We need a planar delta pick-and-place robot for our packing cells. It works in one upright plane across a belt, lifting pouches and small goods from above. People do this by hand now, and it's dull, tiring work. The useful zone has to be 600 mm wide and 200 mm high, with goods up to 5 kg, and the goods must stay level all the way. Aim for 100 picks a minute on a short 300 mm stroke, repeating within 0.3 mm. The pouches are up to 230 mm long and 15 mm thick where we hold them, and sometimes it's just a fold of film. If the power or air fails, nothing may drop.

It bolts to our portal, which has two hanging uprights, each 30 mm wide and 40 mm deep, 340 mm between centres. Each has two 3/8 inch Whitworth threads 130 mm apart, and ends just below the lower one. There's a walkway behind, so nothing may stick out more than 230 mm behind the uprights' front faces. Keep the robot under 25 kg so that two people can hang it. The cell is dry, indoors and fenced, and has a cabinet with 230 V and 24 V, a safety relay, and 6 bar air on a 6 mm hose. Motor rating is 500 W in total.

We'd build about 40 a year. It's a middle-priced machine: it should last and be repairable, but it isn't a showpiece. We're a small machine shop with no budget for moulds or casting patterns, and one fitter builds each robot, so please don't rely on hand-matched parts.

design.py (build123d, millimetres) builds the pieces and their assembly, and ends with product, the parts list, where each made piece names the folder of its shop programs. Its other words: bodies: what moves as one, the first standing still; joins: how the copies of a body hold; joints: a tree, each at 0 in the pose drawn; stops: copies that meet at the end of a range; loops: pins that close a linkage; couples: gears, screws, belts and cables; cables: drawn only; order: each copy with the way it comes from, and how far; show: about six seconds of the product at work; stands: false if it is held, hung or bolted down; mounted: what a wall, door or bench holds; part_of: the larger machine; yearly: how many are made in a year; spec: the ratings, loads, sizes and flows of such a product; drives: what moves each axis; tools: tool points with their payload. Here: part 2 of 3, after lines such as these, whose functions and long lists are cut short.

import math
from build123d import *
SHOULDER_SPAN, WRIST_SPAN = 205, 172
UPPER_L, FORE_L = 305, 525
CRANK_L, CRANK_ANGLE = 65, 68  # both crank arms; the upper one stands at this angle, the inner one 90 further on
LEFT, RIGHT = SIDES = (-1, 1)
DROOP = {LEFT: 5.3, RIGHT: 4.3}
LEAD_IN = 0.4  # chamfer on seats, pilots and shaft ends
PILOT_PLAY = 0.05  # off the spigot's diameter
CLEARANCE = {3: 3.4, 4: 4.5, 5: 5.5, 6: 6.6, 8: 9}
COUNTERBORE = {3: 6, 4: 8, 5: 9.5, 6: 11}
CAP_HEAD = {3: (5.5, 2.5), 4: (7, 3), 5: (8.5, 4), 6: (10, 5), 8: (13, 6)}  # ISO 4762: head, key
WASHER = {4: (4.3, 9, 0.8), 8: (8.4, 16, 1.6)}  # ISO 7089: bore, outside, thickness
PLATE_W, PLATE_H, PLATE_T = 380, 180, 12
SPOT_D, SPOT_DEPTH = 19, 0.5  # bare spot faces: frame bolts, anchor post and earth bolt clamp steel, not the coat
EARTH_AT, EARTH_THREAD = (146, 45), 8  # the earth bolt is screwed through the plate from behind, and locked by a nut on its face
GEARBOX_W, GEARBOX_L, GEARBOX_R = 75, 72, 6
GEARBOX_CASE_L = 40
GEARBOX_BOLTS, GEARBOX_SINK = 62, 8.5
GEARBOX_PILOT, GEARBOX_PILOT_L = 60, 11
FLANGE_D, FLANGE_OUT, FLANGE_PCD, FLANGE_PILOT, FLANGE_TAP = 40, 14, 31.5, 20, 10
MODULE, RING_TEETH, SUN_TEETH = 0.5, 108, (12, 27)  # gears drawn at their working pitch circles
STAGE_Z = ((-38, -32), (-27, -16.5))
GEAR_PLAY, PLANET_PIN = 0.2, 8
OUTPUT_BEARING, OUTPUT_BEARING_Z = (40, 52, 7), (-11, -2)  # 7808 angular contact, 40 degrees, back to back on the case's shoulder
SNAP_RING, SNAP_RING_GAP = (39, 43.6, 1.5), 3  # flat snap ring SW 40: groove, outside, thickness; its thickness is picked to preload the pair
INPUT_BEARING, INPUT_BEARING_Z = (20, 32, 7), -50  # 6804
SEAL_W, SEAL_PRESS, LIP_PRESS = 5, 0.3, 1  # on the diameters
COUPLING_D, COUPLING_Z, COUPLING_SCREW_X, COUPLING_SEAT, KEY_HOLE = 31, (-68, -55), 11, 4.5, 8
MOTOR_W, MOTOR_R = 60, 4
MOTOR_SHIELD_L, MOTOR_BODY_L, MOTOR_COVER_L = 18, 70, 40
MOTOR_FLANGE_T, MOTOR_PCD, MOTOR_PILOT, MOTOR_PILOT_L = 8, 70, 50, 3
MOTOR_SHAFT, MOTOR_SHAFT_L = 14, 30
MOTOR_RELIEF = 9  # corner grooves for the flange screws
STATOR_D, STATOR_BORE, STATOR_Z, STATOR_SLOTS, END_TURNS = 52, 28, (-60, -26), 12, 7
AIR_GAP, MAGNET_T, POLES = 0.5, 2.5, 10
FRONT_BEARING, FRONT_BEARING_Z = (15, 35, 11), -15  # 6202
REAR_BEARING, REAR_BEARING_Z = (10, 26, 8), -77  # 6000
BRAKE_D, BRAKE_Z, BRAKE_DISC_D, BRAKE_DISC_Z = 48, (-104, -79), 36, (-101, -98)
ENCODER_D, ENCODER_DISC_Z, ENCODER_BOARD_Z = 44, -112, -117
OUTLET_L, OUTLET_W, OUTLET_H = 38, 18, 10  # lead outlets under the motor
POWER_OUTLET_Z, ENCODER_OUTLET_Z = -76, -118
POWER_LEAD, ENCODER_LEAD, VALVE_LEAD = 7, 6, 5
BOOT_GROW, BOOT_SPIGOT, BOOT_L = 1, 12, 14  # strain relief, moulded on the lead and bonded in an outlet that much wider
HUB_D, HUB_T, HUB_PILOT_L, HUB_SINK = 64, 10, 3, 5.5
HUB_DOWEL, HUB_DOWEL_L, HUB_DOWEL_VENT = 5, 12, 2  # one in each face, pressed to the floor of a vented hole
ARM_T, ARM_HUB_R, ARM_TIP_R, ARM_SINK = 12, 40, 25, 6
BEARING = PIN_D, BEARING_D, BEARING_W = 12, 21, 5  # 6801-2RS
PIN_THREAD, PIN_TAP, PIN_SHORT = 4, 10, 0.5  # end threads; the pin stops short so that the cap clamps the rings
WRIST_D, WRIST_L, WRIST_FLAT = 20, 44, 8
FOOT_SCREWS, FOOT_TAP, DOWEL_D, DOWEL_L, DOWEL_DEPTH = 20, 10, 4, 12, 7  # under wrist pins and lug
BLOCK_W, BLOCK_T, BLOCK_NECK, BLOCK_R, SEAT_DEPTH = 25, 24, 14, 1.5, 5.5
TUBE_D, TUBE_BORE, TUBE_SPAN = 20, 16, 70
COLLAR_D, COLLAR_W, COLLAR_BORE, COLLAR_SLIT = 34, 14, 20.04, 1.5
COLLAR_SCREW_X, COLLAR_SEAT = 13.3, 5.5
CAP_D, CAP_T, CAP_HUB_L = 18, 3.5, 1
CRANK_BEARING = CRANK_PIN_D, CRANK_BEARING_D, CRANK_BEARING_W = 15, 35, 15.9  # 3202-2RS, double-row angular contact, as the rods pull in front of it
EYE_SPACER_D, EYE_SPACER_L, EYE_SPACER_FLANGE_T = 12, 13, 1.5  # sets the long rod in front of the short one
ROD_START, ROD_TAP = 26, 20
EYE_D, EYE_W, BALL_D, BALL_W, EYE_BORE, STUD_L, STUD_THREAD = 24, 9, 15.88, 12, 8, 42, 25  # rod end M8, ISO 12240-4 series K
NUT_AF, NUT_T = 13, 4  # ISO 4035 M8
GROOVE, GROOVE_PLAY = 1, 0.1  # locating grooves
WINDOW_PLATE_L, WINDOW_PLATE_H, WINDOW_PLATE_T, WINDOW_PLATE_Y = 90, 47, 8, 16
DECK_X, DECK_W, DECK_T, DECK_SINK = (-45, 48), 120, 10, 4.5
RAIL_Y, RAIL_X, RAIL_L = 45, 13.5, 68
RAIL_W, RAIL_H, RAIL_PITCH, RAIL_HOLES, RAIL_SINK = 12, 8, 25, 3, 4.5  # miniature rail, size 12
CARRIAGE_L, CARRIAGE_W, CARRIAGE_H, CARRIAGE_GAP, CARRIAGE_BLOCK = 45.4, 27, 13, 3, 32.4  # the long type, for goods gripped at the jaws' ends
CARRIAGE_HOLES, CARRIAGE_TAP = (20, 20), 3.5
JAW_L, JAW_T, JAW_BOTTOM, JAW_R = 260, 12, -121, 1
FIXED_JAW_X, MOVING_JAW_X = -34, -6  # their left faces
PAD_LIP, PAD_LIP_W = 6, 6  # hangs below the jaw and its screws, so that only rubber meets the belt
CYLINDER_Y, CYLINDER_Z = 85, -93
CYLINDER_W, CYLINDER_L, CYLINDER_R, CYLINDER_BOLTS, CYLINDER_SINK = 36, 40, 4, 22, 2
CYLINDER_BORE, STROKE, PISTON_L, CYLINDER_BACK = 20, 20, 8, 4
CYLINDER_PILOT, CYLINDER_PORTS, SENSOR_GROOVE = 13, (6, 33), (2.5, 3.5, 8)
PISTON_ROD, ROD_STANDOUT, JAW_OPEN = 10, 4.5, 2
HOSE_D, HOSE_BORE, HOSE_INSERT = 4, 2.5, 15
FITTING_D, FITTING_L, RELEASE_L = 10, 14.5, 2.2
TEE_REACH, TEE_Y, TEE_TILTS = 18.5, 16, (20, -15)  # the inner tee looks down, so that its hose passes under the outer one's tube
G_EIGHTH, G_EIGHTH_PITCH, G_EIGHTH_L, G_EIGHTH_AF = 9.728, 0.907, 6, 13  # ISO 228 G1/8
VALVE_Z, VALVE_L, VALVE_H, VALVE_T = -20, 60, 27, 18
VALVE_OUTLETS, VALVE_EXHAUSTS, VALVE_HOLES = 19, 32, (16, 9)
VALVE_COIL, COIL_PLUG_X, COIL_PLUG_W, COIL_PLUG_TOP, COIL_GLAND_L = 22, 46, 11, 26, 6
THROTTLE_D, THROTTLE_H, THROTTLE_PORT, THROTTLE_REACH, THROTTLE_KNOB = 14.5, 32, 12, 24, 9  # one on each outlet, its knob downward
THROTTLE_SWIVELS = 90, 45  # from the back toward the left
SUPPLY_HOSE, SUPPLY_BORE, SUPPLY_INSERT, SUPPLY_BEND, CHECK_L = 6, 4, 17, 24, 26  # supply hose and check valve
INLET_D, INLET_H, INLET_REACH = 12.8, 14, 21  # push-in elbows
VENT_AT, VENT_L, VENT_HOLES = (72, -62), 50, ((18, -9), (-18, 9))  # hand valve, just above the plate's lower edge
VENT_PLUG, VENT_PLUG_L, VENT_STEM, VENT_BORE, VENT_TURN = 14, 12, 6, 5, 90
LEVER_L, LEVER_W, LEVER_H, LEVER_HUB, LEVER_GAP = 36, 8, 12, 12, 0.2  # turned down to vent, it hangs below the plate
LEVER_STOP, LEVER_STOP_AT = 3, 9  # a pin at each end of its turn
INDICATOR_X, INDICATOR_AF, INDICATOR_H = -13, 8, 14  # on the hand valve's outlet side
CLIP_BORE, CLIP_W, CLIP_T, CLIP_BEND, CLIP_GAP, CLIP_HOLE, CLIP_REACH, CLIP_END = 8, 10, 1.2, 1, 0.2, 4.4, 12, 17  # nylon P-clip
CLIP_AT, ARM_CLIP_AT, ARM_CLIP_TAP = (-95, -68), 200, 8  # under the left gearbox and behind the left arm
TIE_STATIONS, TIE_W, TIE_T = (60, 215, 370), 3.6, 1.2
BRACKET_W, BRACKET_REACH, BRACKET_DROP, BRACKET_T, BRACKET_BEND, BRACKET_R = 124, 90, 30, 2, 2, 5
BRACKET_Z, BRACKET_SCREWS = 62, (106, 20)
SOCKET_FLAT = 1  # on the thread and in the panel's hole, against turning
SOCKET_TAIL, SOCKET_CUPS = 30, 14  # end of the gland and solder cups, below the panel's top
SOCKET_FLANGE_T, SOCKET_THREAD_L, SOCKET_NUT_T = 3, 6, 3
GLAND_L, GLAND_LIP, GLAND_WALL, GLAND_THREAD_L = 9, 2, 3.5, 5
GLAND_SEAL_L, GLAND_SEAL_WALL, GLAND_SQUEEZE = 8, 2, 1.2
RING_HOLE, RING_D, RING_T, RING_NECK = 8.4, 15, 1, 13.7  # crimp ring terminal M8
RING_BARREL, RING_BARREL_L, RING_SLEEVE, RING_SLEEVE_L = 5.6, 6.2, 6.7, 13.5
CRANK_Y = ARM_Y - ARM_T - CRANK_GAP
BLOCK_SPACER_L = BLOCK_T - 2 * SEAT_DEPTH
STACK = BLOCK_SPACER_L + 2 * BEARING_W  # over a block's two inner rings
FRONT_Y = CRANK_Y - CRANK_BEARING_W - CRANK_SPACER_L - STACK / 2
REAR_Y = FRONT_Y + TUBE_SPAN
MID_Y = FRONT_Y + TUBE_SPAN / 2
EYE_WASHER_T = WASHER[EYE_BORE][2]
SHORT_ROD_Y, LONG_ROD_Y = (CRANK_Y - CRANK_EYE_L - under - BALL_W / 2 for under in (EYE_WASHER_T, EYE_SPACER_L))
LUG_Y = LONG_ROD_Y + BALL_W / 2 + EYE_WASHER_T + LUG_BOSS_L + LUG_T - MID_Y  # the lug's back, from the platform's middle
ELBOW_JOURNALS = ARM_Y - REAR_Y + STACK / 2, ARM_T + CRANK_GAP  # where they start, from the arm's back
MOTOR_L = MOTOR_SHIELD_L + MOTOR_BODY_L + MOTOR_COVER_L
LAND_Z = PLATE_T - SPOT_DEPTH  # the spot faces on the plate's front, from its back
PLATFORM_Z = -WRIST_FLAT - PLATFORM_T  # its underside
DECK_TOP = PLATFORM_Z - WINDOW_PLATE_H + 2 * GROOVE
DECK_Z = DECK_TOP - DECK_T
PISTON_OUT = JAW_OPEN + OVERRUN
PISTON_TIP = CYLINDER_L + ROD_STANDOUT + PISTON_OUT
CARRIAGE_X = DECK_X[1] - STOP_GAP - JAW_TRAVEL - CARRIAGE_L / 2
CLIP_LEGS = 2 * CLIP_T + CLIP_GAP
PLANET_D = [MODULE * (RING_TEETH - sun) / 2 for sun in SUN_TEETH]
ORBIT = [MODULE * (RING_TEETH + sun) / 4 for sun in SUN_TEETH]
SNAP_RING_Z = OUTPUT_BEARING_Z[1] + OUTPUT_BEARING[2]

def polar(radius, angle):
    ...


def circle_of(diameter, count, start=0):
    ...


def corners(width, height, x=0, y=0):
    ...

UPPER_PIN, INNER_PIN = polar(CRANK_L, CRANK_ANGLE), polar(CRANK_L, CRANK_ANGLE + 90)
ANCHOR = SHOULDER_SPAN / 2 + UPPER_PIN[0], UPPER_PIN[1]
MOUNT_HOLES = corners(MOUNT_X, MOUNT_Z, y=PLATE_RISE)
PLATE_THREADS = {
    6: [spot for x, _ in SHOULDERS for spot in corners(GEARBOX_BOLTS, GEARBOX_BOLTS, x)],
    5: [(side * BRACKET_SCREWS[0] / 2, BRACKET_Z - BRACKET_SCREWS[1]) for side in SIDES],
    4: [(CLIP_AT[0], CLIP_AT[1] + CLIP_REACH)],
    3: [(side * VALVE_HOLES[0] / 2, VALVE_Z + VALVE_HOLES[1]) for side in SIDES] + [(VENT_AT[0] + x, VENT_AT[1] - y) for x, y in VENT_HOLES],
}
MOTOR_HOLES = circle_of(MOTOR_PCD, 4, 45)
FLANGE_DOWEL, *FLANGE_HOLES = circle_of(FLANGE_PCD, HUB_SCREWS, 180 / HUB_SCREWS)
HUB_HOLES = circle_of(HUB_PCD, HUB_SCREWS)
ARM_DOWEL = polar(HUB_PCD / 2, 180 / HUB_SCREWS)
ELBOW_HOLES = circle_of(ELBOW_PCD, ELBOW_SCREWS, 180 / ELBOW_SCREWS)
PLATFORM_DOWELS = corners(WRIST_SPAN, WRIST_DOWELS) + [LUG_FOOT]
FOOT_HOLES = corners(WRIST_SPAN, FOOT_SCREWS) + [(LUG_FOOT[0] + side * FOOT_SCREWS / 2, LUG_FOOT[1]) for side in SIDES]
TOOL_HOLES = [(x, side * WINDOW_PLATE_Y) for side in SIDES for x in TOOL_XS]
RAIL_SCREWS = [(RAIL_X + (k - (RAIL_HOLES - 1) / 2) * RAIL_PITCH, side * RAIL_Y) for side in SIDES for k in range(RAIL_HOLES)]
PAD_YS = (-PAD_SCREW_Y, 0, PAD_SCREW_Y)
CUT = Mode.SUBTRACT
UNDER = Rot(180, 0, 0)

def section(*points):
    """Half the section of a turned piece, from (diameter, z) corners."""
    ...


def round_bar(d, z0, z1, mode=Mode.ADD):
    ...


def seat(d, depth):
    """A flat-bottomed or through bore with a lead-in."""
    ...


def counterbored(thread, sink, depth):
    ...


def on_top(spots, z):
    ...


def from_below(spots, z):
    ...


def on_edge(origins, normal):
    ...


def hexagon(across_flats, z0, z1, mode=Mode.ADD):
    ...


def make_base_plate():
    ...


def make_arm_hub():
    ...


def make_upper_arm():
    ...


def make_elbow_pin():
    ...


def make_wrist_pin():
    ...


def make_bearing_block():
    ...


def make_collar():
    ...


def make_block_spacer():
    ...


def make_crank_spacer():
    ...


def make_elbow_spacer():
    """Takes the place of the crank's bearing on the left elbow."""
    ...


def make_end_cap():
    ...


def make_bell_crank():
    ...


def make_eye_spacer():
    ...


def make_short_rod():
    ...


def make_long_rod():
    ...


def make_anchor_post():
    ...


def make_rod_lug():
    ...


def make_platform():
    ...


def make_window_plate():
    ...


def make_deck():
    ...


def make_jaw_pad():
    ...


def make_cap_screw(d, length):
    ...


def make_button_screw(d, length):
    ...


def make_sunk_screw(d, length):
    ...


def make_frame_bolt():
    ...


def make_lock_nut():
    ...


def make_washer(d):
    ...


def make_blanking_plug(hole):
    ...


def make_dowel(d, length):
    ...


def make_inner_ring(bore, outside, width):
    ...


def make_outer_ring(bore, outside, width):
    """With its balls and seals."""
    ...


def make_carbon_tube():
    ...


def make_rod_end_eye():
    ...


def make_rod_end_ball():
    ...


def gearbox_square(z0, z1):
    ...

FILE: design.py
def make_gearbox_case():
    """Ring gear and output bearing housing."""
    _, outside, width = OUTPUT_BEARING
    with BuildPart() as case:
        gearbox_square(-GEARBOX_CASE_L, 0)
        round_bar(GEARBOX_PILOT - PILOT_PLAY, 0, GEARBOX_PILOT_L)
        chamfer(case.faces().sort_by(Axis.Z)[-1].edges(), LEAD_IN)
        round_bar(MODULE * RING_TEETH, -GEARBOX_CASE_L, OUTPUT_BEARING_Z[0], CUT)
        round_bar(outside, OUTPUT_BEARING_Z[0], OUTPUT_BEARING_Z[0] + width, CUT)
        round_bar(outside, OUTPUT_BEARING_Z[1], GEARBOX_PILOT_L, CUT)
        Hole(outside / 2 - 1.5)
    return case.part


def make_motor_adapter():
    _, outside, width = INPUT_BEARING
    with BuildPart() as adapter:
        gearbox_square(-GEARBOX_L, -GEARBOX_CASE_L)
        round_bar(MOTOR_PILOT, -GEARBOX_L, 4 - GEARBOX_L, CUT)
        round_bar(MOTOR_PILOT - 6, -GEARBOX_L, INPUT_BEARING_Z - 2, CUT)
        round_bar(outside, INPUT_BEARING_Z - 2, INPUT_BEARING_Z + width, CUT)
        Hole(outside / 2 - 2)
        with from_below(corners(GEARBOX_BOLTS, GEARBOX_BOLTS), -GEARBOX_L):
            round_bar(CAP_HEAD[6][0] + 0.5, -GEARBOX_SINK, 0, CUT)
        with from_below(MOTOR_HOLES, -GEARBOX_L):
            round_bar(4, -12, 0, CUT)
        with on_edge([(COUPLING_SCREW_X, 0, sum(COUPLING_Z) / 2)], (0, 1, 0)):
            round_bar(KEY_HOLE, 0, GEARBOX_W / 2, CUT)  # for the coupling's screw and its key
    return adapter.part


def planet_pins(stage, z):
    with on_top(circle_of(2 * ORBIT[stage], 3, 90), 0):
        round_bar(PLANET_PIN, STAGE_Z[stage][0], z)


def make_gearbox_output():
    """Second-stage carrier and output flange."""
    back = STAGE_Z[1][1] + GEAR_PLAY
    groove, _, width = SNAP_RING
    with BuildPart() as output:
        round_bar(FLANGE_D, back, FLANGE_OUT)
        chamfer(output.faces().sort_by(Axis.Z)[-1].edges(), LEAD_IN)
        revolve(section((groove, SNAP_RING_Z), (FLANGE_D, SNAP_RING_Z), (FLANGE_D, SNAP_RING_Z + width), (groove, SNAP_RING_Z + width)), axis=Axis.Z, mode=CUT)
        round_bar(2 * ORBIT[1] + PLANET_PIN + 4, back, OUTPUT_BEARING_Z[0] - 0.5)
        round_bar(FLANGE_D + 3, back, OUTPUT_BEARING_Z[0])
        planet_pins(1, back)
        with on_top([(0, 0)], FLANGE_OUT):
            seat(FLANGE_PILOT, 2 * HUB_PILOT_L)
        with on_top(FLANGE_HOLES + [FLANGE_DOWEL], FLANGE_OUT):
            round_bar(5, -FLANGE_TAP, 0, CUT)
    return output.part


def make_snap_ring():
    """Holds the front output bearing on the flange, against the rear one."""
    bore, outside, thickness = SNAP_RING
    with BuildPart() as ring:
        round_bar(outside, 0, thickness)
        Hole(bore / 2)
        Box(outside, SNAP_RING_GAP, thickness, align=(Align.MIN, Align.CENTER, Align.MIN), mode=CUT)
    return ring.part


def make_first_carrier():
    """First-stage carrier, with the second sun."""
    back, front = STAGE_Z[0][1] + GEAR_PLAY, STAGE_Z[1][0] - GEAR_PLAY
    with BuildPart() as carrier:
        round_bar(2 * ORBIT[0] + PLANET_PIN + 4, back, front)
        round_bar(MODULE * SUN_TEETH[1], front, STAGE_Z[1][1])
        planet_pins(0, back)
    return carrier.part


def make_planet(stage):
    with BuildPart() as planet:
        round_bar(PLANET_D[stage] - GEAR_PLAY, *STAGE_Z[stage])
        chamfer(planet.edges().filter_by(GeomType.CIRCLE), LEAD_IN)
        round_bar(PLANET_PIN + PILOT_PLAY, *STAGE_Z[stage], CUT)
    return planet.part


def make_input_coupling():
    """First sun, with the slit clamp for the motor shaft."""
    low, high = COUPLING_Z
    with BuildPart() as coupling:
        round_bar(COUPLING_D, low, high)
        round_bar(INPUT_BEARING[0] + 3, high, INPUT_BEARING_Z)
        round_bar(INPUT_BEARING[0], INPUT_BEARING_Z, STAGE_Z[0][0] - 0.5)
        round_bar(MODULE * SUN_TEETH[0], INPUT_BEARING_Z, STAGE_Z[0][1])
        round_bar(MOTOR_SHAFT, low, MOTOR_SHAFT_L - GEARBOX_L + 0.5, CUT)
        with Locations((0, 0, low)):
            Box(COUPLING_D, COLLAR_SLIT, high - low + 2, align=(Align.MIN, Align.CENTER, Align.MIN), mode=CUT)
        with on_edge([(COUPLING_SCREW_X, 0, (low + high) / 2)], (0, 1, 0)):
            round_bar(COUNTERBORE[4], COUPLING_SEAT, COUPLING_D, CUT)
            round_bar(CLEARANCE[4], 0, COUPLING_SEAT, CUT)
            round_bar(4, -COUPLING_D, 0, CUT)
    return coupling.part


def make_output_seal():
    bore, outside, top = OUTPUT_BEARING[0] - LIP_PRESS, OUTPUT_BEARING[1] + SEAL_PRESS, GEARBOX_PILOT_L
    with BuildPart() as seal:
        revolve(section((outside, top), (outside, top - SEAL_W), (outside - 3, top - SEAL_W), (outside - 3, top - 1.5), (bore + 4, top - 1.5), (bore + 3, top - 4), (bore, top - 4), (bore, top - 3), (bore + 2, top)), axis=Axis.Z)
    return seal.part


# ---- Bought: servo motor. z = 0 is its flange, the shaft is at +z ----
def motor_square(width, z0, z1):
    with BuildSketch(Plane.XY.offset(z0), mode=Mode.PRIVATE) as square:
        Rectangle(width, width)
        with Locations(*[Vector(spot) * 1.2 for spot in MOTOR_HOLES]):
            RectangleRounded(2 * MOTOR_RELIEF + 1, 2 * MOTOR_RELIEF + 1, MOTOR_R, mode=CUT)
    extrude(square.sketch, amount=z1 - z0)


def lead_outlet(z, lead, inner_z):
    """A block under the motor; the lead leaves it to one side, and the other is plugged."""
    with Locations((0, -MOTOR_W / 2 - OUTLET_H / 2 + 0.5, z)):
        Box(OUTLET_L, OUTLET_H + 1, OUTLET_W)
    with on_edge([(0, -(MOTOR_W + OUTLET_H) / 2, z)], (1, 0, 0)):
        round_bar(lead + BOOT_GROW, -OUTLET_L / 2, OUTLET_L / 2, CUT)
    with on_edge([(0, -(MOTOR_W + OUTLET_H) / 2, inner_z)], (0, 1, 0)):
        round_bar(lead, 0, OUTLET_H + 3, CUT)


def make_lead_boot(lead):
    """z = 0 is the outlet's face."""
    spigot = lead + BOOT_GROW
    with BuildPart() as boot:
        revolve(section((lead, -BOOT_SPIGOT), (spigot, -BOOT_SPIGOT), (spigot, 0), (OUTLET_H - 0.5, 0), (OUTLET_H - 0.5, BOOT_L / 3), (spigot, BOOT_L), (lead, BOOT_L)), axis=Axis.Z)
    return boot.part


def make_motor_shield():
    _, outside, width = FRONT_BEARING
    with BuildPart() as shield:
        with BuildSketch():
            RectangleRounded(MOTOR_W, MOTOR_W, MOTOR_R)
            with Locations(*MOTOR_HOLES):
                Circle(CLEARANCE[4] / 2, mode=CUT)
        extrude(amount=-MOTOR_FLANGE_T)
        motor_square(MOTOR_W, -MOTOR_SHIELD_L, -MOTOR_FLANGE_T)
        round_bar(MOTOR_PILOT - PILOT_PLAY, 0, MOTOR_PILOT_L)
        chamfer(shield.faces().sort_by(Axis.Z)[-1].edges(), LEAD_IN)
        round_bar(outside, -MOTOR_SHIELD_L, FRONT_BEARING_Z + width, CUT)
        Hole(FRONT_BEARING[0] / 2 + 4)
    return shield.part


def make_motor_housing():
    _, outside, width = REAR_BEARING
    back = -MOTOR_SHIELD_L - MOTOR_BODY_L
    with BuildPart() as housing:
        motor_square(MOTOR_W - 1, back, -MOTOR_SHIELD_L)
        lead_outlet(POWER_OUTLET_Z, POWER_LEAD, POWER_OUTLET_Z - POWER_LEAD / 2)
        round_bar(STATOR_D, REAR_BEARING_Z + width + 1, -MOTOR_SHIELD_L, CUT)
        round_bar(outside, REAR_BEARING_Z, REAR_BEARING_Z + width + 1, CUT)
        round_bar(STATOR_D, back, BRAKE_Z[1], CUT)
        Hole(outside / 2 - 2)
    return housing.part


def make_motor_cover():
    with BuildPart() as cover:
        motor_square(MOTOR_W, -MOTOR_L, MOTOR_COVER_L - MOTOR_L)
        chamfer(cover.faces().sort_by(Axis.Z)[0].edges(), 1)
        lead_outlet(ENCODER_OUTLET_Z, ENCODER_LEAD, ENCODER_OUTLET_Z - ENCODER_LEAD / 2)
        round_bar(STATOR_D + 1, 2.5 - MOTOR_L, MOTOR_COVER_L - MOTOR_L, CUT)
    return cover.part


def stator_slots():
    with BuildSketch(Plane.XY.offset(STATOR_Z[0])) as slots:
        with PolarLocations((STATOR_D + STATOR_BORE) / 4 - 1, STATOR_SLOTS):
            Trapezoid(7, 8, 76, rotation=90)
    return slots.sketch


def make_motor_stator():
    with BuildPart() as stator:
        round_bar(STATOR_D, *STATOR_Z)
        Hole(STATOR_BORE / 2)
        extrude(stator_slots(), amount=STATOR_Z[1] - STATOR_Z[0], mode=CUT)
    return stator.part


def make_motor_winding():
    with BuildPart() as winding:
        for z in (STATOR_Z[0] - END_TURNS, STATOR_Z[1]):
            round_bar(STATOR_D - 4, z, z + END_TURNS)
        Hole(STATOR_BORE / 2 + 0.5)
        fillet(winding.edges().group_by(Axis.Z)[0] + winding.edges().group_by(Axis.Z)[-1], 3)
        extrude(stator_slots(), amount=STATOR_Z[1] - STATOR_Z[0])
    return winding.part


def make_motor_rotor():
    """Shaft, core and magnets."""
    d = STATOR_BORE - 2 * AIR_GAP
    with BuildPart() as rotor:
        round_bar(d, *STATOR_Z)
        with Locations((0, 0, sum(STATOR_Z) / 2)):
            with PolarLocations(d / 2, POLES):
                Box(2 * MAGNET_T, 1, STATOR_Z[1] - STATOR_Z[0], mode=CUT)
        round_bar(FRONT_BEARING[0] + 3, STATOR_Z[1], FRONT_BEARING_Z)
        round_bar(FRONT_BEARING[0], FRONT_BEARING_Z, MOTOR_PILOT_L)
        round_bar(MOTOR_SHAFT, MOTOR_PILOT_L, MOTOR_SHAFT_L)
        chamfer(rotor.faces().sort_by(Axis.Z)[-1].edges(), LEAD_IN)
        round_bar(REAR_BEARING[0] + 3, REAR_BEARING_Z + REAR_BEARING[2], STATOR_Z[0])
        round_bar(REAR_BEARING[0], ENCODER_DISC_Z, STATOR_Z[0])
    return rotor.part


def make_brake_body():
    """Coil, springs, armature and counter plate."""
    with BuildPart() as brake:
        round_bar(BRAKE_D, *BRAKE_Z)
        round_bar(REAR_BEARING[0] + 6, *BRAKE_Z, CUT)
        round_bar(BRAKE_DISC_D + 2, BRAKE_DISC_Z[0] - GEAR_PLAY, BRAKE_DISC_Z[1] + GEAR_PLAY, CUT)
    return brake.part


def make_brake_disc():
    with BuildPart() as disc:
        round_bar(BRAKE_DISC_D, *BRAKE_DISC_Z)
        round_bar(REAR_BEARING[0] + 4, BRAKE_DISC_Z[0] - 2, BRAKE_DISC_Z[1] + 4)
        round_bar(REAR_BEARING[0], *BRAKE_Z, CUT)
    return disc.part


def make_encoder_disc():
    with BuildPart() as disc:
        round_bar(ENCODER_D - 14, ENCODER_DISC_Z, ENCODER_DISC_Z + 1)
        round_bar(REAR_BEARING[0] + 4, ENCODER_DISC_Z, ENCODER_DISC_Z + 6)
        round_bar(REAR_BEARING[0], ENCODER_DISC_Z, 0, CUT)
    return disc.part


def make_encoder_board():
    """On three pillars, with its read head and its processor."""
    top = ENCODER_BOARD_Z + 1.6
    with BuildPart() as board:
        round_bar(ENCODER_D, ENCODER_BOARD_Z, top)
        with on_top(circle_of(ENCODER_D - 6, 3, 90), 0):
            round_bar(4, top, BRAKE_Z[0])
        with Locations((0, 6 - ENCODER_D / 2 + 5, top)):
            Box(8, 6, ENCODER_DISC_Z - top - AIR_GAP, align=(Align.CENTER, Align.CENTER, Align.MIN))
        with Locations((0, 4, ENCODER_BOARD_Z)):
            Box(10, 10, 1.5, align=(Align.CENTER, Align.CENTER, Align.MAX))
    return board.part


# ---- Bought: guides and air parts ----
def rail_section(play):
    half, waist, h = RAIL_W / 2 + play, RAIL_W / 2 - 0.8 + play, RAIL_H
    side = [(half, 0), (half, 0.45 * h), (waist, 0.58 * h), (waist, 0.68 * h), (half, 0.8 * h), (half, h + play)]
    with BuildSketch(Plane.YZ) as profile:
        Polygon(*side, *[(-y, z) for y, z in reversed(side)], align=None)
    return profile.sketch


def make_rail():
    with BuildPart() as rail:
        extrude(rail_section(0), amount=RAIL_L / 2, both=True)
        with Locations((0, 0, RAIL_H)):
            with GridLocations(RAIL_PITCH, 1, RAIL_HOLES, 1):
                counterbored(3, RAIL_SINK, RAIL_H)
    return rail.part


def make_carriage():
    standing = (Align.CENTER, Align.CENTER, Align.MIN)
    with BuildPart() as carriage:
        with Locations((0, 0, CARRIAGE_GAP)):
            Box(CARRIAGE_BLOCK, CARRIAGE_W, CARRIAGE_H - CARRIAGE_GAP, align=standing)
            Box(CARRIAGE_L, CARRIAGE_W - 0.6, CARRIAGE_H - CARRIAGE_GAP - 0.4, align=standing)
        extrude(rail_section(0.1), amount=CARRIAGE_L, both=True, mode=CUT)
        with on_top(corners(*CARRIAGE_HOLES), CARRIAGE_H):
            round_bar(3, -CARRIAGE_TAP, 0, CUT)
    return carriage.part


def make_cylinder_body():
    """z = 0 is its back; the ports face -y."""
    width, depth, apart = SENSOR_GROOVE
    front = CYLINDER_BACK + PISTON_L + STROKE
    with BuildPart() as body:
        with BuildSketch():
            RectangleRounded(CYLINDER_W, CYLINDER_W, CYLINDER_R)
            with PolarLocations(CYLINDER_W / 2, 3, 0, 270):
                with GridLocations(1, apart, 1, 2):
                    Rectangle(2 * depth, width, mode=CUT)
        extrude(amount=CYLINDER_L)
        round_bar(CYLINDER_PILOT - PILOT_PLAY, CYLINDER_L, CYLINDER_L + 2)
        with from_below(corners(CYLINDER_BOLTS, CYLINDER_BOLTS), 0):
            counterbored(4, CYLINDER_SINK, CYLINDER_L)
        round_bar(CYLINDER_BORE, CYLINDER_BACK, front, CUT)
        round_bar(PISTON_ROD + PILOT_PLAY, front, CYLINDER_L + 2, CUT)
        with on_edge([(0, -CYLINDER_W / 2, z) for z in CYLINDER_PORTS], (0, -1, 0)):
            round_bar(5, -5, 0, CUT)
        with on_edge([(0, -CYLINDER_W / 2, z) for z in (CYLINDER_BACK + 0.8, front - 0.4)], (0, -1, 0)):
            round_bar(2, -CYLINDER_W / 2 + PISTON_ROD / 2 + 1, 0, CUT)  # passages to both ends of the bore
    return body.part


def make_cylinder_rod():
    back = CYLINDER_BACK + PISTON_OUT
    with BuildPart() as rod:
        round_bar(CYLINDER_BORE - PILOT_PLAY, back, back + PISTON_L)
        round_bar(PISTON_ROD, back, PISTON_TIP)
        with on_top([(0, 0)], PISTON_TIP):
            round_bar(5, -FOOT_TAP, 0, CUT)
    return rod.part


def make_fitting():
    """Straight push-in fitting M5 for the 4 mm hose; z = 0 is its seat."""
    with BuildPart() as fitting:
        round_bar(FITTING_D - 0.2, 0, FITTING_L)
        chamfer(fitting.faces().sort_by(Axis.Z)[-1].edges(), 0.6)
        hexagon(FITTING_D, 0, 4)
        round_bar(5, -4, 0)
        Hole(HOSE_BORE / 2)
        round_bar(HOSE_D, FITTING_L + RELEASE_L - HOSE_INSERT, FITTING_L, CUT)
    return fitting.part


def make_release_ring():
    """z = 0 is the mouth of its fitting or tee."""
    with BuildPart() as ring:
        round_bar(FITTING_D - 3, 0, RELEASE_L / 2)
        round_bar(FITTING_D - 1, RELEASE_L / 2, RELEASE_L)
        round_bar(HOSE_D + 0.2, 0, RELEASE_L, CUT)
    return ring.part


def tee_legs():
    """The run lies along y, the branch along -x."""
    return [Location(Plane((0, 0, 0), z_dir=way)) for way in ((0, 1, 0), (0, -1, 0), (-1, 0, 0))]


def make_tee():
    legs, body = tee_legs(), TEE_REACH - RELEASE_L
    with BuildPart() as tee:
        Cylinder(FITTING_D / 2, 2 * body, rotation=(90, 0, 0))
        with Locations(legs[2]):
            round_bar(FITTING_D - 0.2, 0, body)
        with BuildSketch():
            Polygon((0, body - 2), (2 - body, 0), (0, 2 - body), align=None)  # web between the legs
        extrude(amount=1, both=True)
        with Locations(*legs):
            round_bar(HOSE_D, TEE_REACH - HOSE_INSERT, body, CUT)
        Cylinder(HOSE_BORE / 2, 2 * body, rotation=(90, 0, 0), mode=CUT)
        with Locations(legs[2]):
            round_bar(HOSE_BORE - 0.2, 0, body, CUT)
    return tee.part


def make_air_tube(length):
    with BuildPart() as tube:
        round_bar(HOSE_D, 0, length)
        Hole(HOSE_BORE / 2)
    return tube.part


def make_valve_body():
    """5/2 valve: z = 0 is its mounting face, the outlets are at +y, supply and exhausts at -y."""
    with BuildPart() as body:
        with Locations((0, 0, VALVE_T / 2)):
            Box(VALVE_L, VALVE_H, VALVE_T)
        fillet(body.edges().filter_by(Axis.X), 1)
        with on_top([(side * VALVE_HOLES[0] / 2, -VALVE_HOLES[1]) for side in SIDES], VALVE_T):
            Hole(CLEARANCE[3] / 2)
        with on_edge([(side * VALVE_OUTLETS / 2, VALVE_H / 2, VALVE_T / 2) for side in SIDES], (0, 1, 0)):
            round_bar(G_EIGHTH, -8, 0, CUT)
        with on_edge([(k * VALVE_EXHAUSTS / 2, -VALVE_H / 2, VALVE_T / 2) for k in (-1, 0, 1)], (0, -1, 0)):
            round_bar(G_EIGHTH, -8, 0, CUT)
    return body.part


def make_valve_coil():
    """Pilot valve and coil, with a button that works it by hand and a plug whose gland grips the lead."""
    with BuildPart() as coil:
        with Locations(((VALVE_L + VALVE_COIL) / 2, 0, VALVE_T / 2)):
            Box(VALVE_COIL, VALVE_H - 1, VALVE_T - 0.6)
        with Locations((COIL_PLUG_X, 0, COIL_PLUG_TOP)):
            Box(COIL_PLUG_W, COIL_PLUG_W + 5, COIL_PLUG_TOP - VALVE_T / 2, align=(Align.CENTER, Align.CENTER, Align.MAX))
        with Locations((VALVE_L / 2 + 5, 0, VALVE_T)):
            round_bar(4, -1, 1)
        with Locations((COIL_PLUG_X, 0, COIL_PLUG_TOP)):
            round_bar(COIL_PLUG_W - 1, 0, COIL_GLAND_L)
            round_bar(VALVE_LEAD, -COIL_GLAND_L, COIL_GLAND_L, CUT)
    return coil.part


def make_silencer():
    with BuildPart() as silencer:
        hexagon(G_EIGHTH_AF - 1, 0, 4)
        revolve(section((0, -G_EIGHTH_L), (G_EIGHTH, -G_EIGHTH_L), (G_EIGHTH, 0), (11, 0), (11, 4), (8, 16), (0, 16)), axis=Axis.Z)
        round_bar(5, -G_EIGHTH_L, 12, CUT)
    return silencer.part


def make_throttle():
    """One-way flow control: free toward the hose at +x, through its needle toward the thread. z = 0 is its seat."""
    neck, knob = 2 * THROTTLE_PORT - 4, THROTTLE_H - THROTTLE_KNOB
    with BuildPart() as throttle:
        round_bar(G_EIGHTH, -G_EIGHTH_L, 0)
        hexagon(G_EIGHTH_AF, 0, 4)
        round_bar(THROTTLE_D, 4, neck)
        round_bar(THROTTLE_KNOB - 2, neck, knob)
        round_bar(THROTTLE_KNOB, knob, THROTTLE_H)
        with Locations((0, 0, THROTTLE_H)):
            Box(THROTTLE_KNOB, 1, 3, mode=CUT)  # for a screwdriver
        with on_edge([(0, 0, THROTTLE_PORT)], (1, 0, 0)):
            round_bar(FITTING_D, 0, THROTTLE_REACH)
            round_bar(HOSE_D, THROTTLE_REACH - HOSE_INSERT, THROTTLE_REACH, CUT)
            round_bar(HOSE_BORE, 0, THROTTLE_REACH, CUT)
        round_bar(SUPPLY_BORE, -G_EIGHTH_L, THROTTLE_PORT + 2, CUT)
    return throttle.part


def make_supply_elbow():
    """Push-in elbow with a G1/8 stud below; the hose goes in from +x."""
    with BuildPart() as elbow:
        round_bar(INLET_D, 0, INLET_H + INLET_D / 2)
        fillet(elbow.faces().sort_by(Axis.Z)[-1].edges(), 1)
        hexagon(G_EIGHTH_AF, 0, 5)
        round_bar(G_EIGHTH, -G_EIGHTH_L, 0)
        with on_edge([(0, 0, INLET_H)], (1, 0, 0)):
            round_bar(INLET_D - 2, 0, INLET_REACH)
            round_bar(SUPPLY_HOSE, INLET_REACH - SUPPLY_INSERT, INLET_REACH, CUT)
            round_bar(SUPPLY_BORE, 0, INLET_REACH, CUT)
        round_bar(SUPPLY_BORE + 0.2, -G_EIGHTH_L, INLET_H + 3, CUT)
    return elbow.part


def make_vent_valve():
    """3/2 hand valve: z = 0 is its mounting face, the inlet is at +x, the outlet at -x and the exhaust at -y."""
    middle, aside = VALVE_T / 2, -(LEVER_W + LEVER_STOP) / 2
    with BuildPart() as body:
        with Locations((0, 0, middle)):
            Box(VENT_L, VALVE_H, VALVE_T)
        fillet(body.edges().filter_by(Axis.X), 1)
        with on_top(VENT_HOLES, VALVE_T):
            Hole(CLEARANCE[3] / 2)
        with on_top([(LEVER_STOP_AT, aside), (aside, LEVER_STOP_AT)], VALVE_T):
            round_bar(LEVER_STOP, 0, LEVER_STOP)
        round_bar(VENT_PLUG + PILOT_PLAY, middle - VENT_PLUG_L / 2, middle + VENT_PLUG_L / 2, CUT)
        round_bar(VENT_STEM + PILOT_PLAY, middle, VALVE_T, CUT)
        for side in SIDES:
            with on_edge([(side * VENT_L / 2, 0, middle)], (side, 0, 0)):
                round_bar(G_EIGHTH, -8, 0, CUT)
                round_bar(VENT_BORE, -VENT_L / 2, 0, CUT)
        with on_edge([(0, 0, middle)], (0, -1, 0)):
            round_bar(VENT_BORE, 0, VALVE_H / 2, CUT)
        with on_top([(INDICATOR_X, 0)], VALVE_T):
            round_bar(5, -5, 0, CUT)
            round_bar(2, -middle, 0, CUT)
    return body.part


def make_vent_lever():
    """With its plug, drawn open. A quarter turn shuts the inlet and joins the outlet to the exhaust."""
    middle, under = VALVE_T / 2, VALVE_T + LEVER_GAP
    with BuildPart() as lever:
        with BuildSketch(Plane.XY.offset(under)):
            Circle(LEVER_HUB / 2)
            with Locations((LEVER_L / 2, 0)):
                SlotOverall(LEVER_L, LEVER_W)
        extrude(amount=LEVER_H)
        round_bar(VENT_STEM, middle, under)
        round_bar(VENT_PLUG, middle - VENT_PLUG_L / 2, middle + VENT_PLUG_L / 2)
        with on_edge([(0, 0, middle)], (1, 0, 0)):
            round_bar(VENT_BORE, -VENT_PLUG, VENT_PLUG, CUT)
        with on_edge([(0, 0, middle)], (0, 1, 0)):
            round_bar(VENT_BORE - 1, 0, VENT_PLUG, CUT)
    return lever.part


def make_pressure_indicator():
    """Its red pin stands in the clear dome while there is pressure; z = 0 is its seat."""
    with BuildPart() as indicator:
        round_bar(INDICATOR_AF - 2, 0, INDICATOR_H)
        fillet(indicator.faces().sort_by(Axis.Z)[-1].edges(), 2)
        hexagon(INDICATOR_AF, 0, INDICATOR_H / 2)
        round_bar(5, -4, 0)
        round_bar(2, -4, 0, CUT)
    return indicator.part


def make_check_valve():
    """Push-in fitting for the supply hose; it lets air pass toward its thread only. z = 0 is its seat."""
    with BuildPart() as valve:
        round_bar(G_EIGHTH_AF - 0.5, 0, CHECK_L)
        chamfer(valve.faces().sort_by(Axis.Z)[-1].edges(), 0.6)
        hexagon(G_EIGHTH_AF, 0, 8)
        round_bar(G_EIGHTH, -G_EIGHTH_L, 0)
        Hole(SUPPLY_BORE / 2)
        round_bar(SUPPLY_HOSE, CHECK_L - SUPPLY_INSERT, CHECK_L, CUT)
    return valve.part

def make_hose_clip():
    """Drawn closed: the hoses run along y above the origin, the legs lie at +x on z = 0."""
    loop, bend = (CLIP_BORE + CLIP_T) / 2, CLIP_BEND + CLIP_T / 2
    middle, upper = loop + CLIP_T / 2, CLIP_LEGS - CLIP_T / 2
    fall = math.degrees(math.asin((middle - upper - bend) / (loop + bend)))
    heel = polar(loop + bend, fall)[0]
    with BuildPart() as clip:
        with BuildLine(Plane.XZ) as path:
            Line((CLIP_END, CLIP_T / 2), (0, CLIP_T / 2))
            CenterArc((0, middle), loop, -90, -270 - fall)
            CenterArc((heel, upper + bend), bend, 180 - fall, 90 + fall)
            Line((heel, upper), (CLIP_END, upper))
        with BuildSketch(Plane((CLIP_END, 0, CLIP_T / 2), x_dir=(0, 1, 0), z_dir=(-1, 0, 0))):
            Rectangle(CLIP_W, CLIP_T)
        sweep(path=path.line)
        with on_top([(CLIP_REACH, 0)], CLIP_LEGS):
            Hole(CLIP_HOLE / 2)
        fillet(clip.edges().filter_by(Axis.Z).group_by(Axis.X)[-1], 0.4 * CLIP_W)
    return clip.part


def make_hose_tie():
    """Drawn round the tube on z and the two hoses at +y."""
    top = TUBE_D / 2 + HOSE_D
    with BuildPart() as tie:
        with BuildSketch():
            for grow, mode in ((TIE_T, Mode.ADD), (0, CUT)):
                Circle(TUBE_D / 2 + grow, mode=mode)
                RectangleRounded(2 * (HOSE_D + 0.5 + grow), top + 0.2 + grow, HOSE_D / 2 + grow, align=(Align.CENTER, Align.MIN), mode=mode)
        extrude(amount=TIE_W / 2, both=True)
        with Locations((0, top + 0.5, 0)):
            Box(6.4, 4.6, 6.2, align=(Align.CENTER, Align.MIN, Align.CENTER))
    return tie.part


def make_socket(thread, pins):
    """Keyed socket with a threaded back shell, fitted from under the panel so that it comes off with its lead; z = 0 is the panel's top."""
    under, seal_top = -BRACKET_T - SOCKET_FLANGE_T, GLAND_LIP + GLAND_SEAL_L - GLAND_SQUEEZE - SOCKET_TAIL
    end = GLAND_L - GLAND_THREAD_L - SOCKET_TAIL
    with BuildPart() as socket:
        revolve(section((0, 14), (thread - 3.5, 14), (thread - 3.5, SOCKET_THREAD_L), (thread, SOCKET_THREAD_L), (thread, -BRACKET_T), (thread + 4, -BRACKET_T),
                        (thread + 4, under), (thread, under), (thread, end), (0, end)), axis=Axis.Z)
        with Locations((0, SOCKET_FLAT - thread / 2, -BRACKET_T)):
            Box(thread, thread, BRACKET_T + SOCKET_THREAD_L, align=(Align.CENTER, Align.MAX, Align.MIN), mode=CUT)
        round_bar(thread - 6, 5, 14, CUT)
        with Locations((thread / 2 - 3, 0, 9.5)):
            Box(1.6, 1.5, 9)  # key
        with on_top(circle_of(thread - 10.5, pins, 180 / pins), 0):
            round_bar(1, 5, 12)
        round_bar(thread - 2 * GLAND_WALL, end, -SOCKET_CUPS, CUT)
        round_bar(thread - 2 * GLAND_SEAL_WALL, end, seal_top, CUT)
    return socket.part


def make_gland_seal(thread, lead):
    """At its free length. Squeezed by the gland's nut, it grips the lead."""
    low = GLAND_LIP - SOCKET_TAIL
    with BuildPart() as seal:
        round_bar(thread - 2 * GLAND_SEAL_WALL, low, low + GLAND_SEAL_L)
        round_bar(lead, low, low + GLAND_SEAL_L, CUT)
    return seal.part


def make_gland_nut(thread):
    with BuildPart() as nut:
        hexagon(thread + 3, -SOCKET_TAIL, GLAND_L - SOCKET_TAIL)
        Hole(thread / 2 - GLAND_WALL)
        round_bar(thread - 2 * GLAND_SEAL_WALL, GLAND_LIP - SOCKET_TAIL, 0, CUT)
        round_bar(thread, GLAND_L - GLAND_THREAD_L - SOCKET_TAIL, 0, CUT)
    return nut.part


def make_socket_nut(thread):
    with BuildPart() as nut:
        hexagon(thread + 3, 0, SOCKET_NUT_T)
        Hole(thread / 2)
    return nut.part


def make_ring_terminal():
    """The wire leaves along +x."""
    with BuildPart() as terminal:
        with BuildSketch():
            Circle(RING_D / 2)
            Rectangle(RING_NECK - 0.2, 0.85 * RING_BARREL, align=(Align.MIN, Align.CENTER))
            Circle(RING_HOLE / 2, mode=CUT)
        extrude(amount=RING_T)
        with BuildSketch(Plane.YZ.offset(RING_NECK - 0.8)):
            with Locations((0, RING_BARREL / 2)):
                Circle(RING_BARREL / 2)
                Circle(RING_BARREL / 2 - RING_T, mode=CUT)
        extrude(amount=RING_BARREL_L)
    return terminal.part


def make_terminal_sleeve():
    with BuildPart() as sleeve:
        with BuildSketch(Plane.YZ.offset(RING_NECK)):
            with Locations((0, RING_BARREL / 2)):
                Circle(RING_SLEEVE / 2)
                Circle(RING_BARREL / 2 + 0.03, mode=CUT)
        extrude(amount=RING_SLEEVE_L)
        fillet(sleeve.edges().filter_by(GeomType.CIRCLE).group_by(Axis.X)[-1].sort_by(SortBy.RADIUS)[-1], 0.2)
    return sleeve.part


def heading(a, b):
    return math.degrees(math.atan2(b.Y - a.Y, b.X - a.X))


def facing(point, y, angle=0):
    """A frame at that point whose z looks at the viewer."""
    across, up = polar(1, angle)
    return Location(Plane((point.X, y, point.Y), x_dir=(across, 0, up), z_dir=(0, -1, 0)))


def toward(origin, z_dir, x_dir=None):
    return Location(Plane(origin, x_dir=x_dir, z_dir=z_dir))


def spot(frame, *local):
    return list((frame * Pos(*local)).position)


def way(frame, *local):
    return list((frame * Pos(*local)).position - frame.position)


def shoulder_moves(x, drop):
    """Joint values that bring the platform's middle to x, that far below the shoulders."""
    moves = {}
    for side in SIDES:
        out = side * x + (WRIST_SPAN - SHOULDER_SPAN) / 2
        reach = math.hypot(out, drop)
        droop = math.atan2(drop, out) - math.acos((UPPER_L**2 + reach**2 - FORE_L**2) / (2 * UPPER_L * reach))
        moves[f"{NAME[side]} shoulder"] = round(math.degrees(droop) - DROOP[side], 1)
    return moves


NAME = {LEFT: "left", RIGHT: "right"}
ARM_ANGLE = {LEFT: 180 + DROOP[LEFT], RIGHT: -DROOP[RIGHT]}
REACH = {side: Vector(polar(UPPER_L, ARM_ANGLE[side])) + (side * SHOULDER_SPAN / 2, 0) for side in SIDES}
CHORD = REACH[RIGHT] - REACH[LEFT] - (WRIST_SPAN, 0)
HANG = (REACH[LEFT] + REACH[RIGHT]) / 2 + Vector(CHORD.Y, -CHORD.X).normalized() * math.sqrt(FORE_L**2 - CHORD.length**2 / 4)
MIDDLE = Vector(HANG.X, PAD_LIP - JAW_BOTTOM)  # the pads' lips are the lowest point
SHOULDER_Z = MIDDLE.Y - HANG.Y
SHOULDER = {side: Vector(side * SHOULDER_SPAN / 2, SHOULDER_Z) for side in SIDES}
ELBOW = {side: REACH[side] + (0, SHOULDER_Z) for side in SIDES}
WRIST = {side: MIDDLE + (side * WRIST_SPAN / 2, 0) for side in SIDES}
ROD_EYES = [SHOULDER[RIGHT] + UPPER_PIN, ELBOW[RIGHT] + UPPER_PIN, ELBOW[RIGHT] + INNER_PIN, WRIST[RIGHT] + INNER_PIN]

# ---- Frames ----
PLATE = facing(Vector(0, SHOULDER_Z), PLATE_T)
GEARBOXES = [facing(SHOULDER[side], PLATE_T) for side in SIDES]
OUTPUTS = [facing(SHOULDER[side], PLATE_T, ARM_ANGLE[side]) for side in SIDES]
MOTORS = [frame * Pos(Z=-GEARBOX_L) for frame in GEARBOXES]
HUBS = [frame * Pos(Z=FLANGE_OUT) for frame in OUTPUTS]
ARMS = [frame * Pos(Z=HUB_T) for frame in HUBS]
ELBOW_PINS = [frame * Pos(X=UPPER_L) for frame in ARMS]
PLANETS = [[frame * Pos(*pin) for frame in frames for pin in circle_of(2 * orbit, 3, 90)] for frames, orbit in zip((GEARBOXES, OUTPUTS), ORBIT)]
COUPLING_SCREW = toward((COUPLING_SCREW_X, COUPLING_SEAT, sum(COUPLING_Z) / 2), (0, 1, 0))
LINK_PLACES = [(side, y) for side in SIDES for y in (FRONT_Y, REAR_Y)]
LINKS = [facing(ELBOW[side], y, heading(ELBOW[side], WRIST[side])) for side, y in LINK_PLACES]
BLOCKS = [link * end for link in LINKS for end in (Pos(), Pos(X=FORE_L) * Rot(Z=180))]
COLLARS = [link * toward((station - side * COLLAR_W / 2, 0, 0), (side, 0, 0), (0, side, 0))
           for link, (side, _) in zip(LINKS, LINK_PLACES) for station in (BLOCK_NECK + COLLAR_W / 2, FORE_L - BLOCK_NECK - COLLAR_W / 2)]
CAPS = [block * (UNDER if k % 4 > 1 else Pos()) * Pos(Z=STACK / 2) for k, block in enumerate(BLOCKS)]
CRANK = facing(ELBOW[RIGHT], CRANK_Y, CRANK_ANGLE)
BEARINGS = [block * Pos(Z=z) for block in BLOCKS for z in (BLOCK_SPACER_L / 2, -STACK / 2)]
EYES = [facing(ROD_EYES[k], LONG_ROD_Y if k > 1 else SHORT_ROD_Y, heading(ROD_EYES[k], ROD_EYES[k ^ 1])) for k in range(4)]  # x runs into the rod
STUD = toward((0, 0, 0), (-1, 0, 0), (0, 1, 0))
ALONG_X = toward((0, 0, 0), (1, 0, 0), (0, 1, 0))
TOOL = Pos(MIDDLE.X, MID_Y, MIDDLE.Y)
CYLINDERS = [TOOL * toward((FIXED_JAW_X - CYLINDER_L, side * CYLINDER_Y, CYLINDER_Z), (1, 0, 0), (0, 0, -side)) for side in SIDES]
PORTS = [cylinder * toward((0, -CYLINDER_W / 2, z), (0, -1, 0), (0, 0, 1)) for cylinder in CYLINDERS for z in CYLINDER_PORTS]
TEES = [TOOL * Pos(FIXED_JAW_X - CYLINDER_L + z, y, CYLINDER_Z) * Rot(Y=tilt) for z, y, tilt in zip(CYLINDER_PORTS, (TEE_Y, -TEE_Y), TEE_TILTS)]
TUBE_STOP = FITTING_L + RELEASE_L - HOSE_INSERT
AIR_TUBE_L = CYLINDER_Y - CYLINDER_W / 2 - TUBE_STOP - (TEE_REACH - HOSE_INSERT)  # to a tee in the middle
PADS = [TOOL * Pos(FIXED_JAW_X + JAW_T, 0, JAW_BOTTOM), TOOL * Pos(MOVING_JAW_X, 0, JAW_BOTTOM) * Rot(Z=180)]
VALVE = PLATE * Pos(Y=VALVE_Z) * UNDER
VALVE_PORTS = [VALVE * toward((side * VALVE_OUTLETS / 2, VALVE_H / 2, VALVE_T / 2), (0, 1, 0), (0, 0, 1)) for side in SIDES]
EXHAUST_R, INLET, EXHAUST_S = [VALVE * toward((k * VALVE_EXHAUSTS / 2, -VALVE_H / 2, VALVE_T / 2), (0, -1, 0), (0, 0, 1)) for k in (-1, 0, 1)]
THROTTLES = [port * Rot(Z=-swivel) for port, swivel in zip(VALVE_PORTS, THROTTLE_SWIVELS)]
VENT = PLATE * Pos(*VENT_AT) * UNDER
VENT_OUTLET, VENT_INLET = [VENT * toward((side * VENT_L / 2, 0, VALVE_T / 2), (side, 0, 0), (0, 0, 1)) for side in SIDES]
CLIPS = [PLATE * Pos(*CLIP_AT) * UNDER * Rot(Z=-90), ARMS[0] * Pos(X=ARM_CLIP_AT) * UNDER * Rot(Z=-90)]
BRACKET = Pos(0, PLATE_T, SHOULDER_Z + BRACKET_Z)
TIES = [LINKS[1] * toward((station, 0, 0), (1, 0, 0), (0, -1, 0)) for station in TIE_STATIONS]
BACKS = {thread: [PLATE * Pos(x, y, 0) * UNDER for x, y in spots] for thread, spots in PLATE_THREADS.items()}
EARTH = PLATE * Pos(*EARTH_AT, SPOT_DEPTH) * UNDER * Rot(Z=-90)  # x runs up along the wire
EARTH_RING = EARTH * Pos(Z=WASHER[EARTH_THREAD][2])
KEY_PLUG = toward((COUPLING_SCREW_X, GEARBOX_W / 2, sum(COUPLING_Z) / 2), (0, 1, 0))
OUTLET_PLUGS, OUTLET_BOOTS = [{z: [motor * toward((out * side * OUTLET_L / 2, -(MOTOR_W + OUTLET_H) / 2, z), (out * side, 0, 0)) for motor, side in zip(MOTORS, SIDES)]
                               for z in (POWER_OUTLET_Z, ENCODER_OUTLET_Z)} for out in (1, -1)]
PAD_BUSHES = [pad * Pos(-JAW_T / 2, y) * UNDER for pad in PADS for y in PAD_YS]
RAILS = [TOOL * Pos(RAIL_X, side * RAIL_Y, DECK_Z + GROOVE) * UNDER for side in SIDES]
FEET = [TOOL * Pos(x, y, PLATFORM_Z) * UNDER for x, y in FOOT_HOLES]

if __name__ == "__main__":
    m3x6, m3x10, m3x25 = (make_cap_screw(3, length) for length in (6, 10, 25))
    m4x10, m4x12, m4x16, m4x30, m4x45 = (make_cap_screw(4, length) for length in (10, 12, 16, 30, 45))
    m5x8, m5x12, m5x16 = (make_cap_screw(5, length) for length in (8, 12, 16))
    m6x16, m6x70 = (make_cap_screw(6, length) for length in (16, 70))
    m8x20, m8x25, m8x35, m8x65 = (make_cap_screw(EYE_BORE, length) for length in (20, 25, 35, 65))
    button_m3x8, button_m4x12, button_m5x40, sunk_m4x12 = make_button_screw(3, 8), make_button_screw(PIN_THREAD, 12), make_button_screw(5, 40), make_sunk_screw(4, 12)
    dowel, hub_dowel, lock_nut = make_dowel(DOWEL_D, DOWEL_L), make_dowel(HUB_DOWEL, HUB_DOWEL_L), make_lock_nut()
    eye, ball, pad = make_rod_end_eye(), make_rod_end_ball(), make_jaw_pad()

    def each(piece, frames, shift=Location()):
        return [frame * shift * piece for frame in frames]

    def at(frames, spots, z, turn=Location()):
        return [frame * Pos(x, y, z) * turn for frame in frames for x, y in spots]

    assembly = Compound(children=[
        PLATE * make_base_plate(),  # Base plate-1
        *each(make_frame_bolt(), at([PLATE], MOUNT_HOLES, LAND_Z)),  # Frame bolt
        *each(make_gearbox_case(), GEARBOXES),  # Gearbox case
        *each(make_motor_adapter(), GEARBOXES),  # Gearbox adapter
        *each(make_output_seal(), GEARBOXES),  # Gearbox seal
        *each(make_gearbox_output(), OUTPUTS),  # Gearbox output
        *each(make_outer_ring(*OUTPUT_BEARING), [frame * Pos(Z=z) for frame in GEARBOXES for z in OUTPUT_BEARING_Z]),  # Output bearing outer
        *each(make_inner_ring(*OUTPUT_BEARING), [frame * Pos(Z=z) for frame in GEARBOXES for z in OUTPUT_BEARING_Z]),  # Output bearing inner
        *each(make_snap_ring(), OUTPUTS, Pos(Z=SNAP_RING_Z)),  # Output snap ring
        *each(make_planet(1), PLANETS[1]),  # Second planet
        *each(make_first_carrier(), GEARBOXES),  # First carrier
        *each(make_planet(0), PLANETS[0]),  # First planet
        *each(make_input_coupling(), GEARBOXES),  # Input coupling
        *each(m4x12, GEARBOXES, COUPLING_SCREW),  # Coupling screw
        *each(make_blanking_plug(KEY_HOLE), GEARBOXES, KEY_PLUG),  # Key hole plug
        *each(make_outer_ring(*INPUT_BEARING), GEARBOXES, Pos(Z=INPUT_BEARING_Z)),  # Input bearing outer
        *each(make_inner_ring(*INPUT_BEARING), GEARBOXES, Pos(Z=INPUT_BEARING_Z)),  # Input bearing inner
        *each(m6x70, BACKS[6], Pos(Z=GEARBOX_L - GEARBOX_SINK)),  # Gearbox screw
        *each(make_motor_shield(), MOTORS),  # Motor shield
        *each(make_motor_housing(), MOTORS),  # Motor housing
        *each(make_motor_cover(), MOTORS),  # Motor cover
        *each(make_motor_stator(), MOTORS),  # Motor stator
        *each(make_motor_winding(), MOTORS),  # Motor winding
        *each(make_motor_rotor(), MOTORS),  # Motor rotor
        *each(make_outer_ring(*FRONT_BEARING), MOTORS, Pos(Z=FRONT_BEARING_Z)),  # Front motor bearing outer
        *each(make_inner_ring(*FRONT_BEARING), MOTORS, Pos(Z=FRONT_BEARING_Z)),  # Front motor bearing inner
        *each(make_outer_ring(*REAR_BEARING), MOTORS, Pos(Z=REAR_BEARING_Z)),  # Rear motor bearing outer
        *each(make_inner_ring(*REAR_BEARING), MOTORS, Pos(Z=REAR_BEARING_Z)),  # Rear motor bearing inner
        *each(make_brake_body(), MOTORS),  # Brake body
        *each(make_brake_disc(), MOTORS),  # Brake disc
        *each(make_encoder_disc(), MOTORS),  # Encoder disc
        *each(make_encoder_board(), MOTORS),  # Encoder board
        *each(make_lead_boot(POWER_LEAD), OUTLET_BOOTS[POWER_OUTLET_Z]),  # Power lead boot
        *each(make_lead_boot(ENCODER_LEAD), OUTLET_BOOTS[ENCODER_OUTLET_Z]),  # Encoder lead boot
        *each(make_blanking_plug(POWER_LEAD + BOOT_GROW), OUTLET_PLUGS[POWER_OUTLET_Z]),  # Large blanking plug
        *each(make_blanking_plug(ENCODER_LEAD + BOOT_GROW), OUTLET_PLUGS[ENCODER_OUTLET_Z]),  # Small blanking plug
        *each(m4x16, at(MOTORS, MOTOR_HOLES, -MOTOR_FLANGE_T, UNDER)),  # Motor screw
        *each(make_arm_hub(), HUBS),  # Arm hub
        *each(m5x12, at(HUBS, FLANGE_HOLES, HUB_T - HUB_SINK)),  # Hub screw
        *each(hub_dowel, at(HUBS, [FLANGE_DOWEL], DOWEL_DEPTH, UNDER)),  # Hub dowel
        *each(hub_dowel, at(HUBS, [ARM_DOWEL], HUB_T - DOWEL_DEPTH)),  # Arm dowel
        *each(make_upper_arm(), ARMS),  # Upper arm
        *each(m6x16, at(ARMS, HUB_HOLES, ARM_T - ARM_SINK)),  # Arm screw
        *each(make_elbow_pin(), ELBOW_PINS),  # Elbow pin
        *each(sunk_m4x12, at(ELBOW_PINS, ELBOW_HOLES, ARM_T)),  # Elbow screw
        ELBOW_PINS[0] * Pos(Z=ELBOW_JOURNALS[1]) * make_elbow_spacer(),  # Elbow spacer-1
        *each(make_carbon_tube(), LINKS, Pos(X=BLOCK_NECK) * ALONG_X),  # Carbon tube
        *each(make_bearing_block(), BLOCKS),  # Bearing block
        *each(make_collar(), COLLARS),  # Collar
        *each(m4x12, COLLARS, toward((COLLAR_SCREW_X, COLLAR_SEAT, COLLAR_W / 2), (0, 1, 0))),  # Collar screw
        *each(make_outer_ring(*BEARING), BEARINGS),  # Bearing outer
        *each(make_inner_ring(*BEARING), BEARINGS),  # Bearing inner
        *each(make_block_spacer(), BLOCKS, Pos(Z=-BLOCK_SPACER_L / 2)),  # Block spacer
        *each(make_end_cap(), CAPS),  # End cap
        *each(button_m4x12, CAPS, Pos(Z=CAP_T)),  # Cap screw
        CRANK * make_bell_crank(),  # Bell crank-1
        CRANK * make_outer_ring(*CRANK_BEARING),  # Crank bearing outer-1
        CRANK * make_inner_ring(*CRANK_BEARING),  # Crank bearing inner-1
        *each(make_crank_spacer(), ELBOW_PINS, Pos(Z=ELBOW_JOURNALS[1] + CRANK_BEARING_W)),  # Crank spacer
        PLATE * Pos(*ANCHOR, LAND_Z) * make_anchor_post(),  # Anchor post-1
        EYES[0] * Pos(X=ROD_START) * ALONG_X * make_short_rod(),  # Short rod-1
        EYES[2] * Pos(X=ROD_START) * ALONG_X * make_long_rod(),  # Long rod-1
        *each(eye, EYES[::2], STUD),  # Rod end RH
        *each(ball, EYES[::2], STUD),  # Ball RH
        *each(lock_nut, EYES[::2], Pos(X=ROD_START - NUT_T) * ALONG_X),  # Lock nut RH
        *each(eye, EYES[1::2], STUD),  # Rod end LH
        *each(ball, EYES[1::2], STUD),  # Ball LH
        *each(lock_nut, EYES[1::2], Pos(X=ROD_START - NUT_T) * ALONG_X),  # Lock nut LH
        *each(make_washer(EYE_BORE), [*EYES[:2], EYES[3]], Pos(Z=-BALL_W / 2 - EYE_WASHER_T)),  # Eye washer
        EYES[2] * Pos(Z=-BALL_W / 2 - EYE_SPACER_L) * make_eye_spacer(),  # Eye spacer-1
        EYES[0] * Pos(Z=BALL_W / 2) * m8x65,  # Anchor bolt-1
        *each(m8x25, EYES[1::2], Pos(Z=BALL_W / 2)),  # Eye bolt
        EYES[2] * Pos(Z=BALL_W / 2) * m8x35,  # Spacer bolt-1
        TOOL * make_platform(),  # Platform-1
        *each(make_wrist_pin(), [facing(WRIST[side], MID_Y) for side in SIDES]),  # Wrist pin
        facing(ROD_EYES[3], MID_Y + LUG_Y) * make_rod_lug(),  # Rod lug-1
        *each(dowel, at([TOOL], PLATFORM_DOWELS, -WRIST_FLAT - DOWEL_L / 2)),  # Platform dowel
        *each(m5x16, FEET),  # Foot screw
        *each(make_window_plate(), [TOOL * toward((0, side * WINDOW_PLATE_Y, (PLATFORM_Z + DECK_TOP) / 2), (0, -1, 0), (1, 0, 0)) for side in SIDES]),  # Window plate
        *each(m4x16, at([TOOL], TOOL_HOLES, -WRIST_FLAT)),  # Tool screw
        TOOL * make_deck(),  # Deck-1
        *each(m4x12, at([TOOL], TOOL_HOLES, DECK_Z + DECK_SINK + GROOVE, UNDER)),  # Deck screw
        *each(make_rail(), RAILS),  # Rail
        *each(make_carriage(), RAILS, Pos(X=CARRIAGE_X - RAIL_X)),  # Carriage
        *each(m3x10, at([TOOL], RAIL_SCREWS, DECK_Z + GROOVE - RAIL_H + RAIL_SINK, UNDER)),  # Rail screw
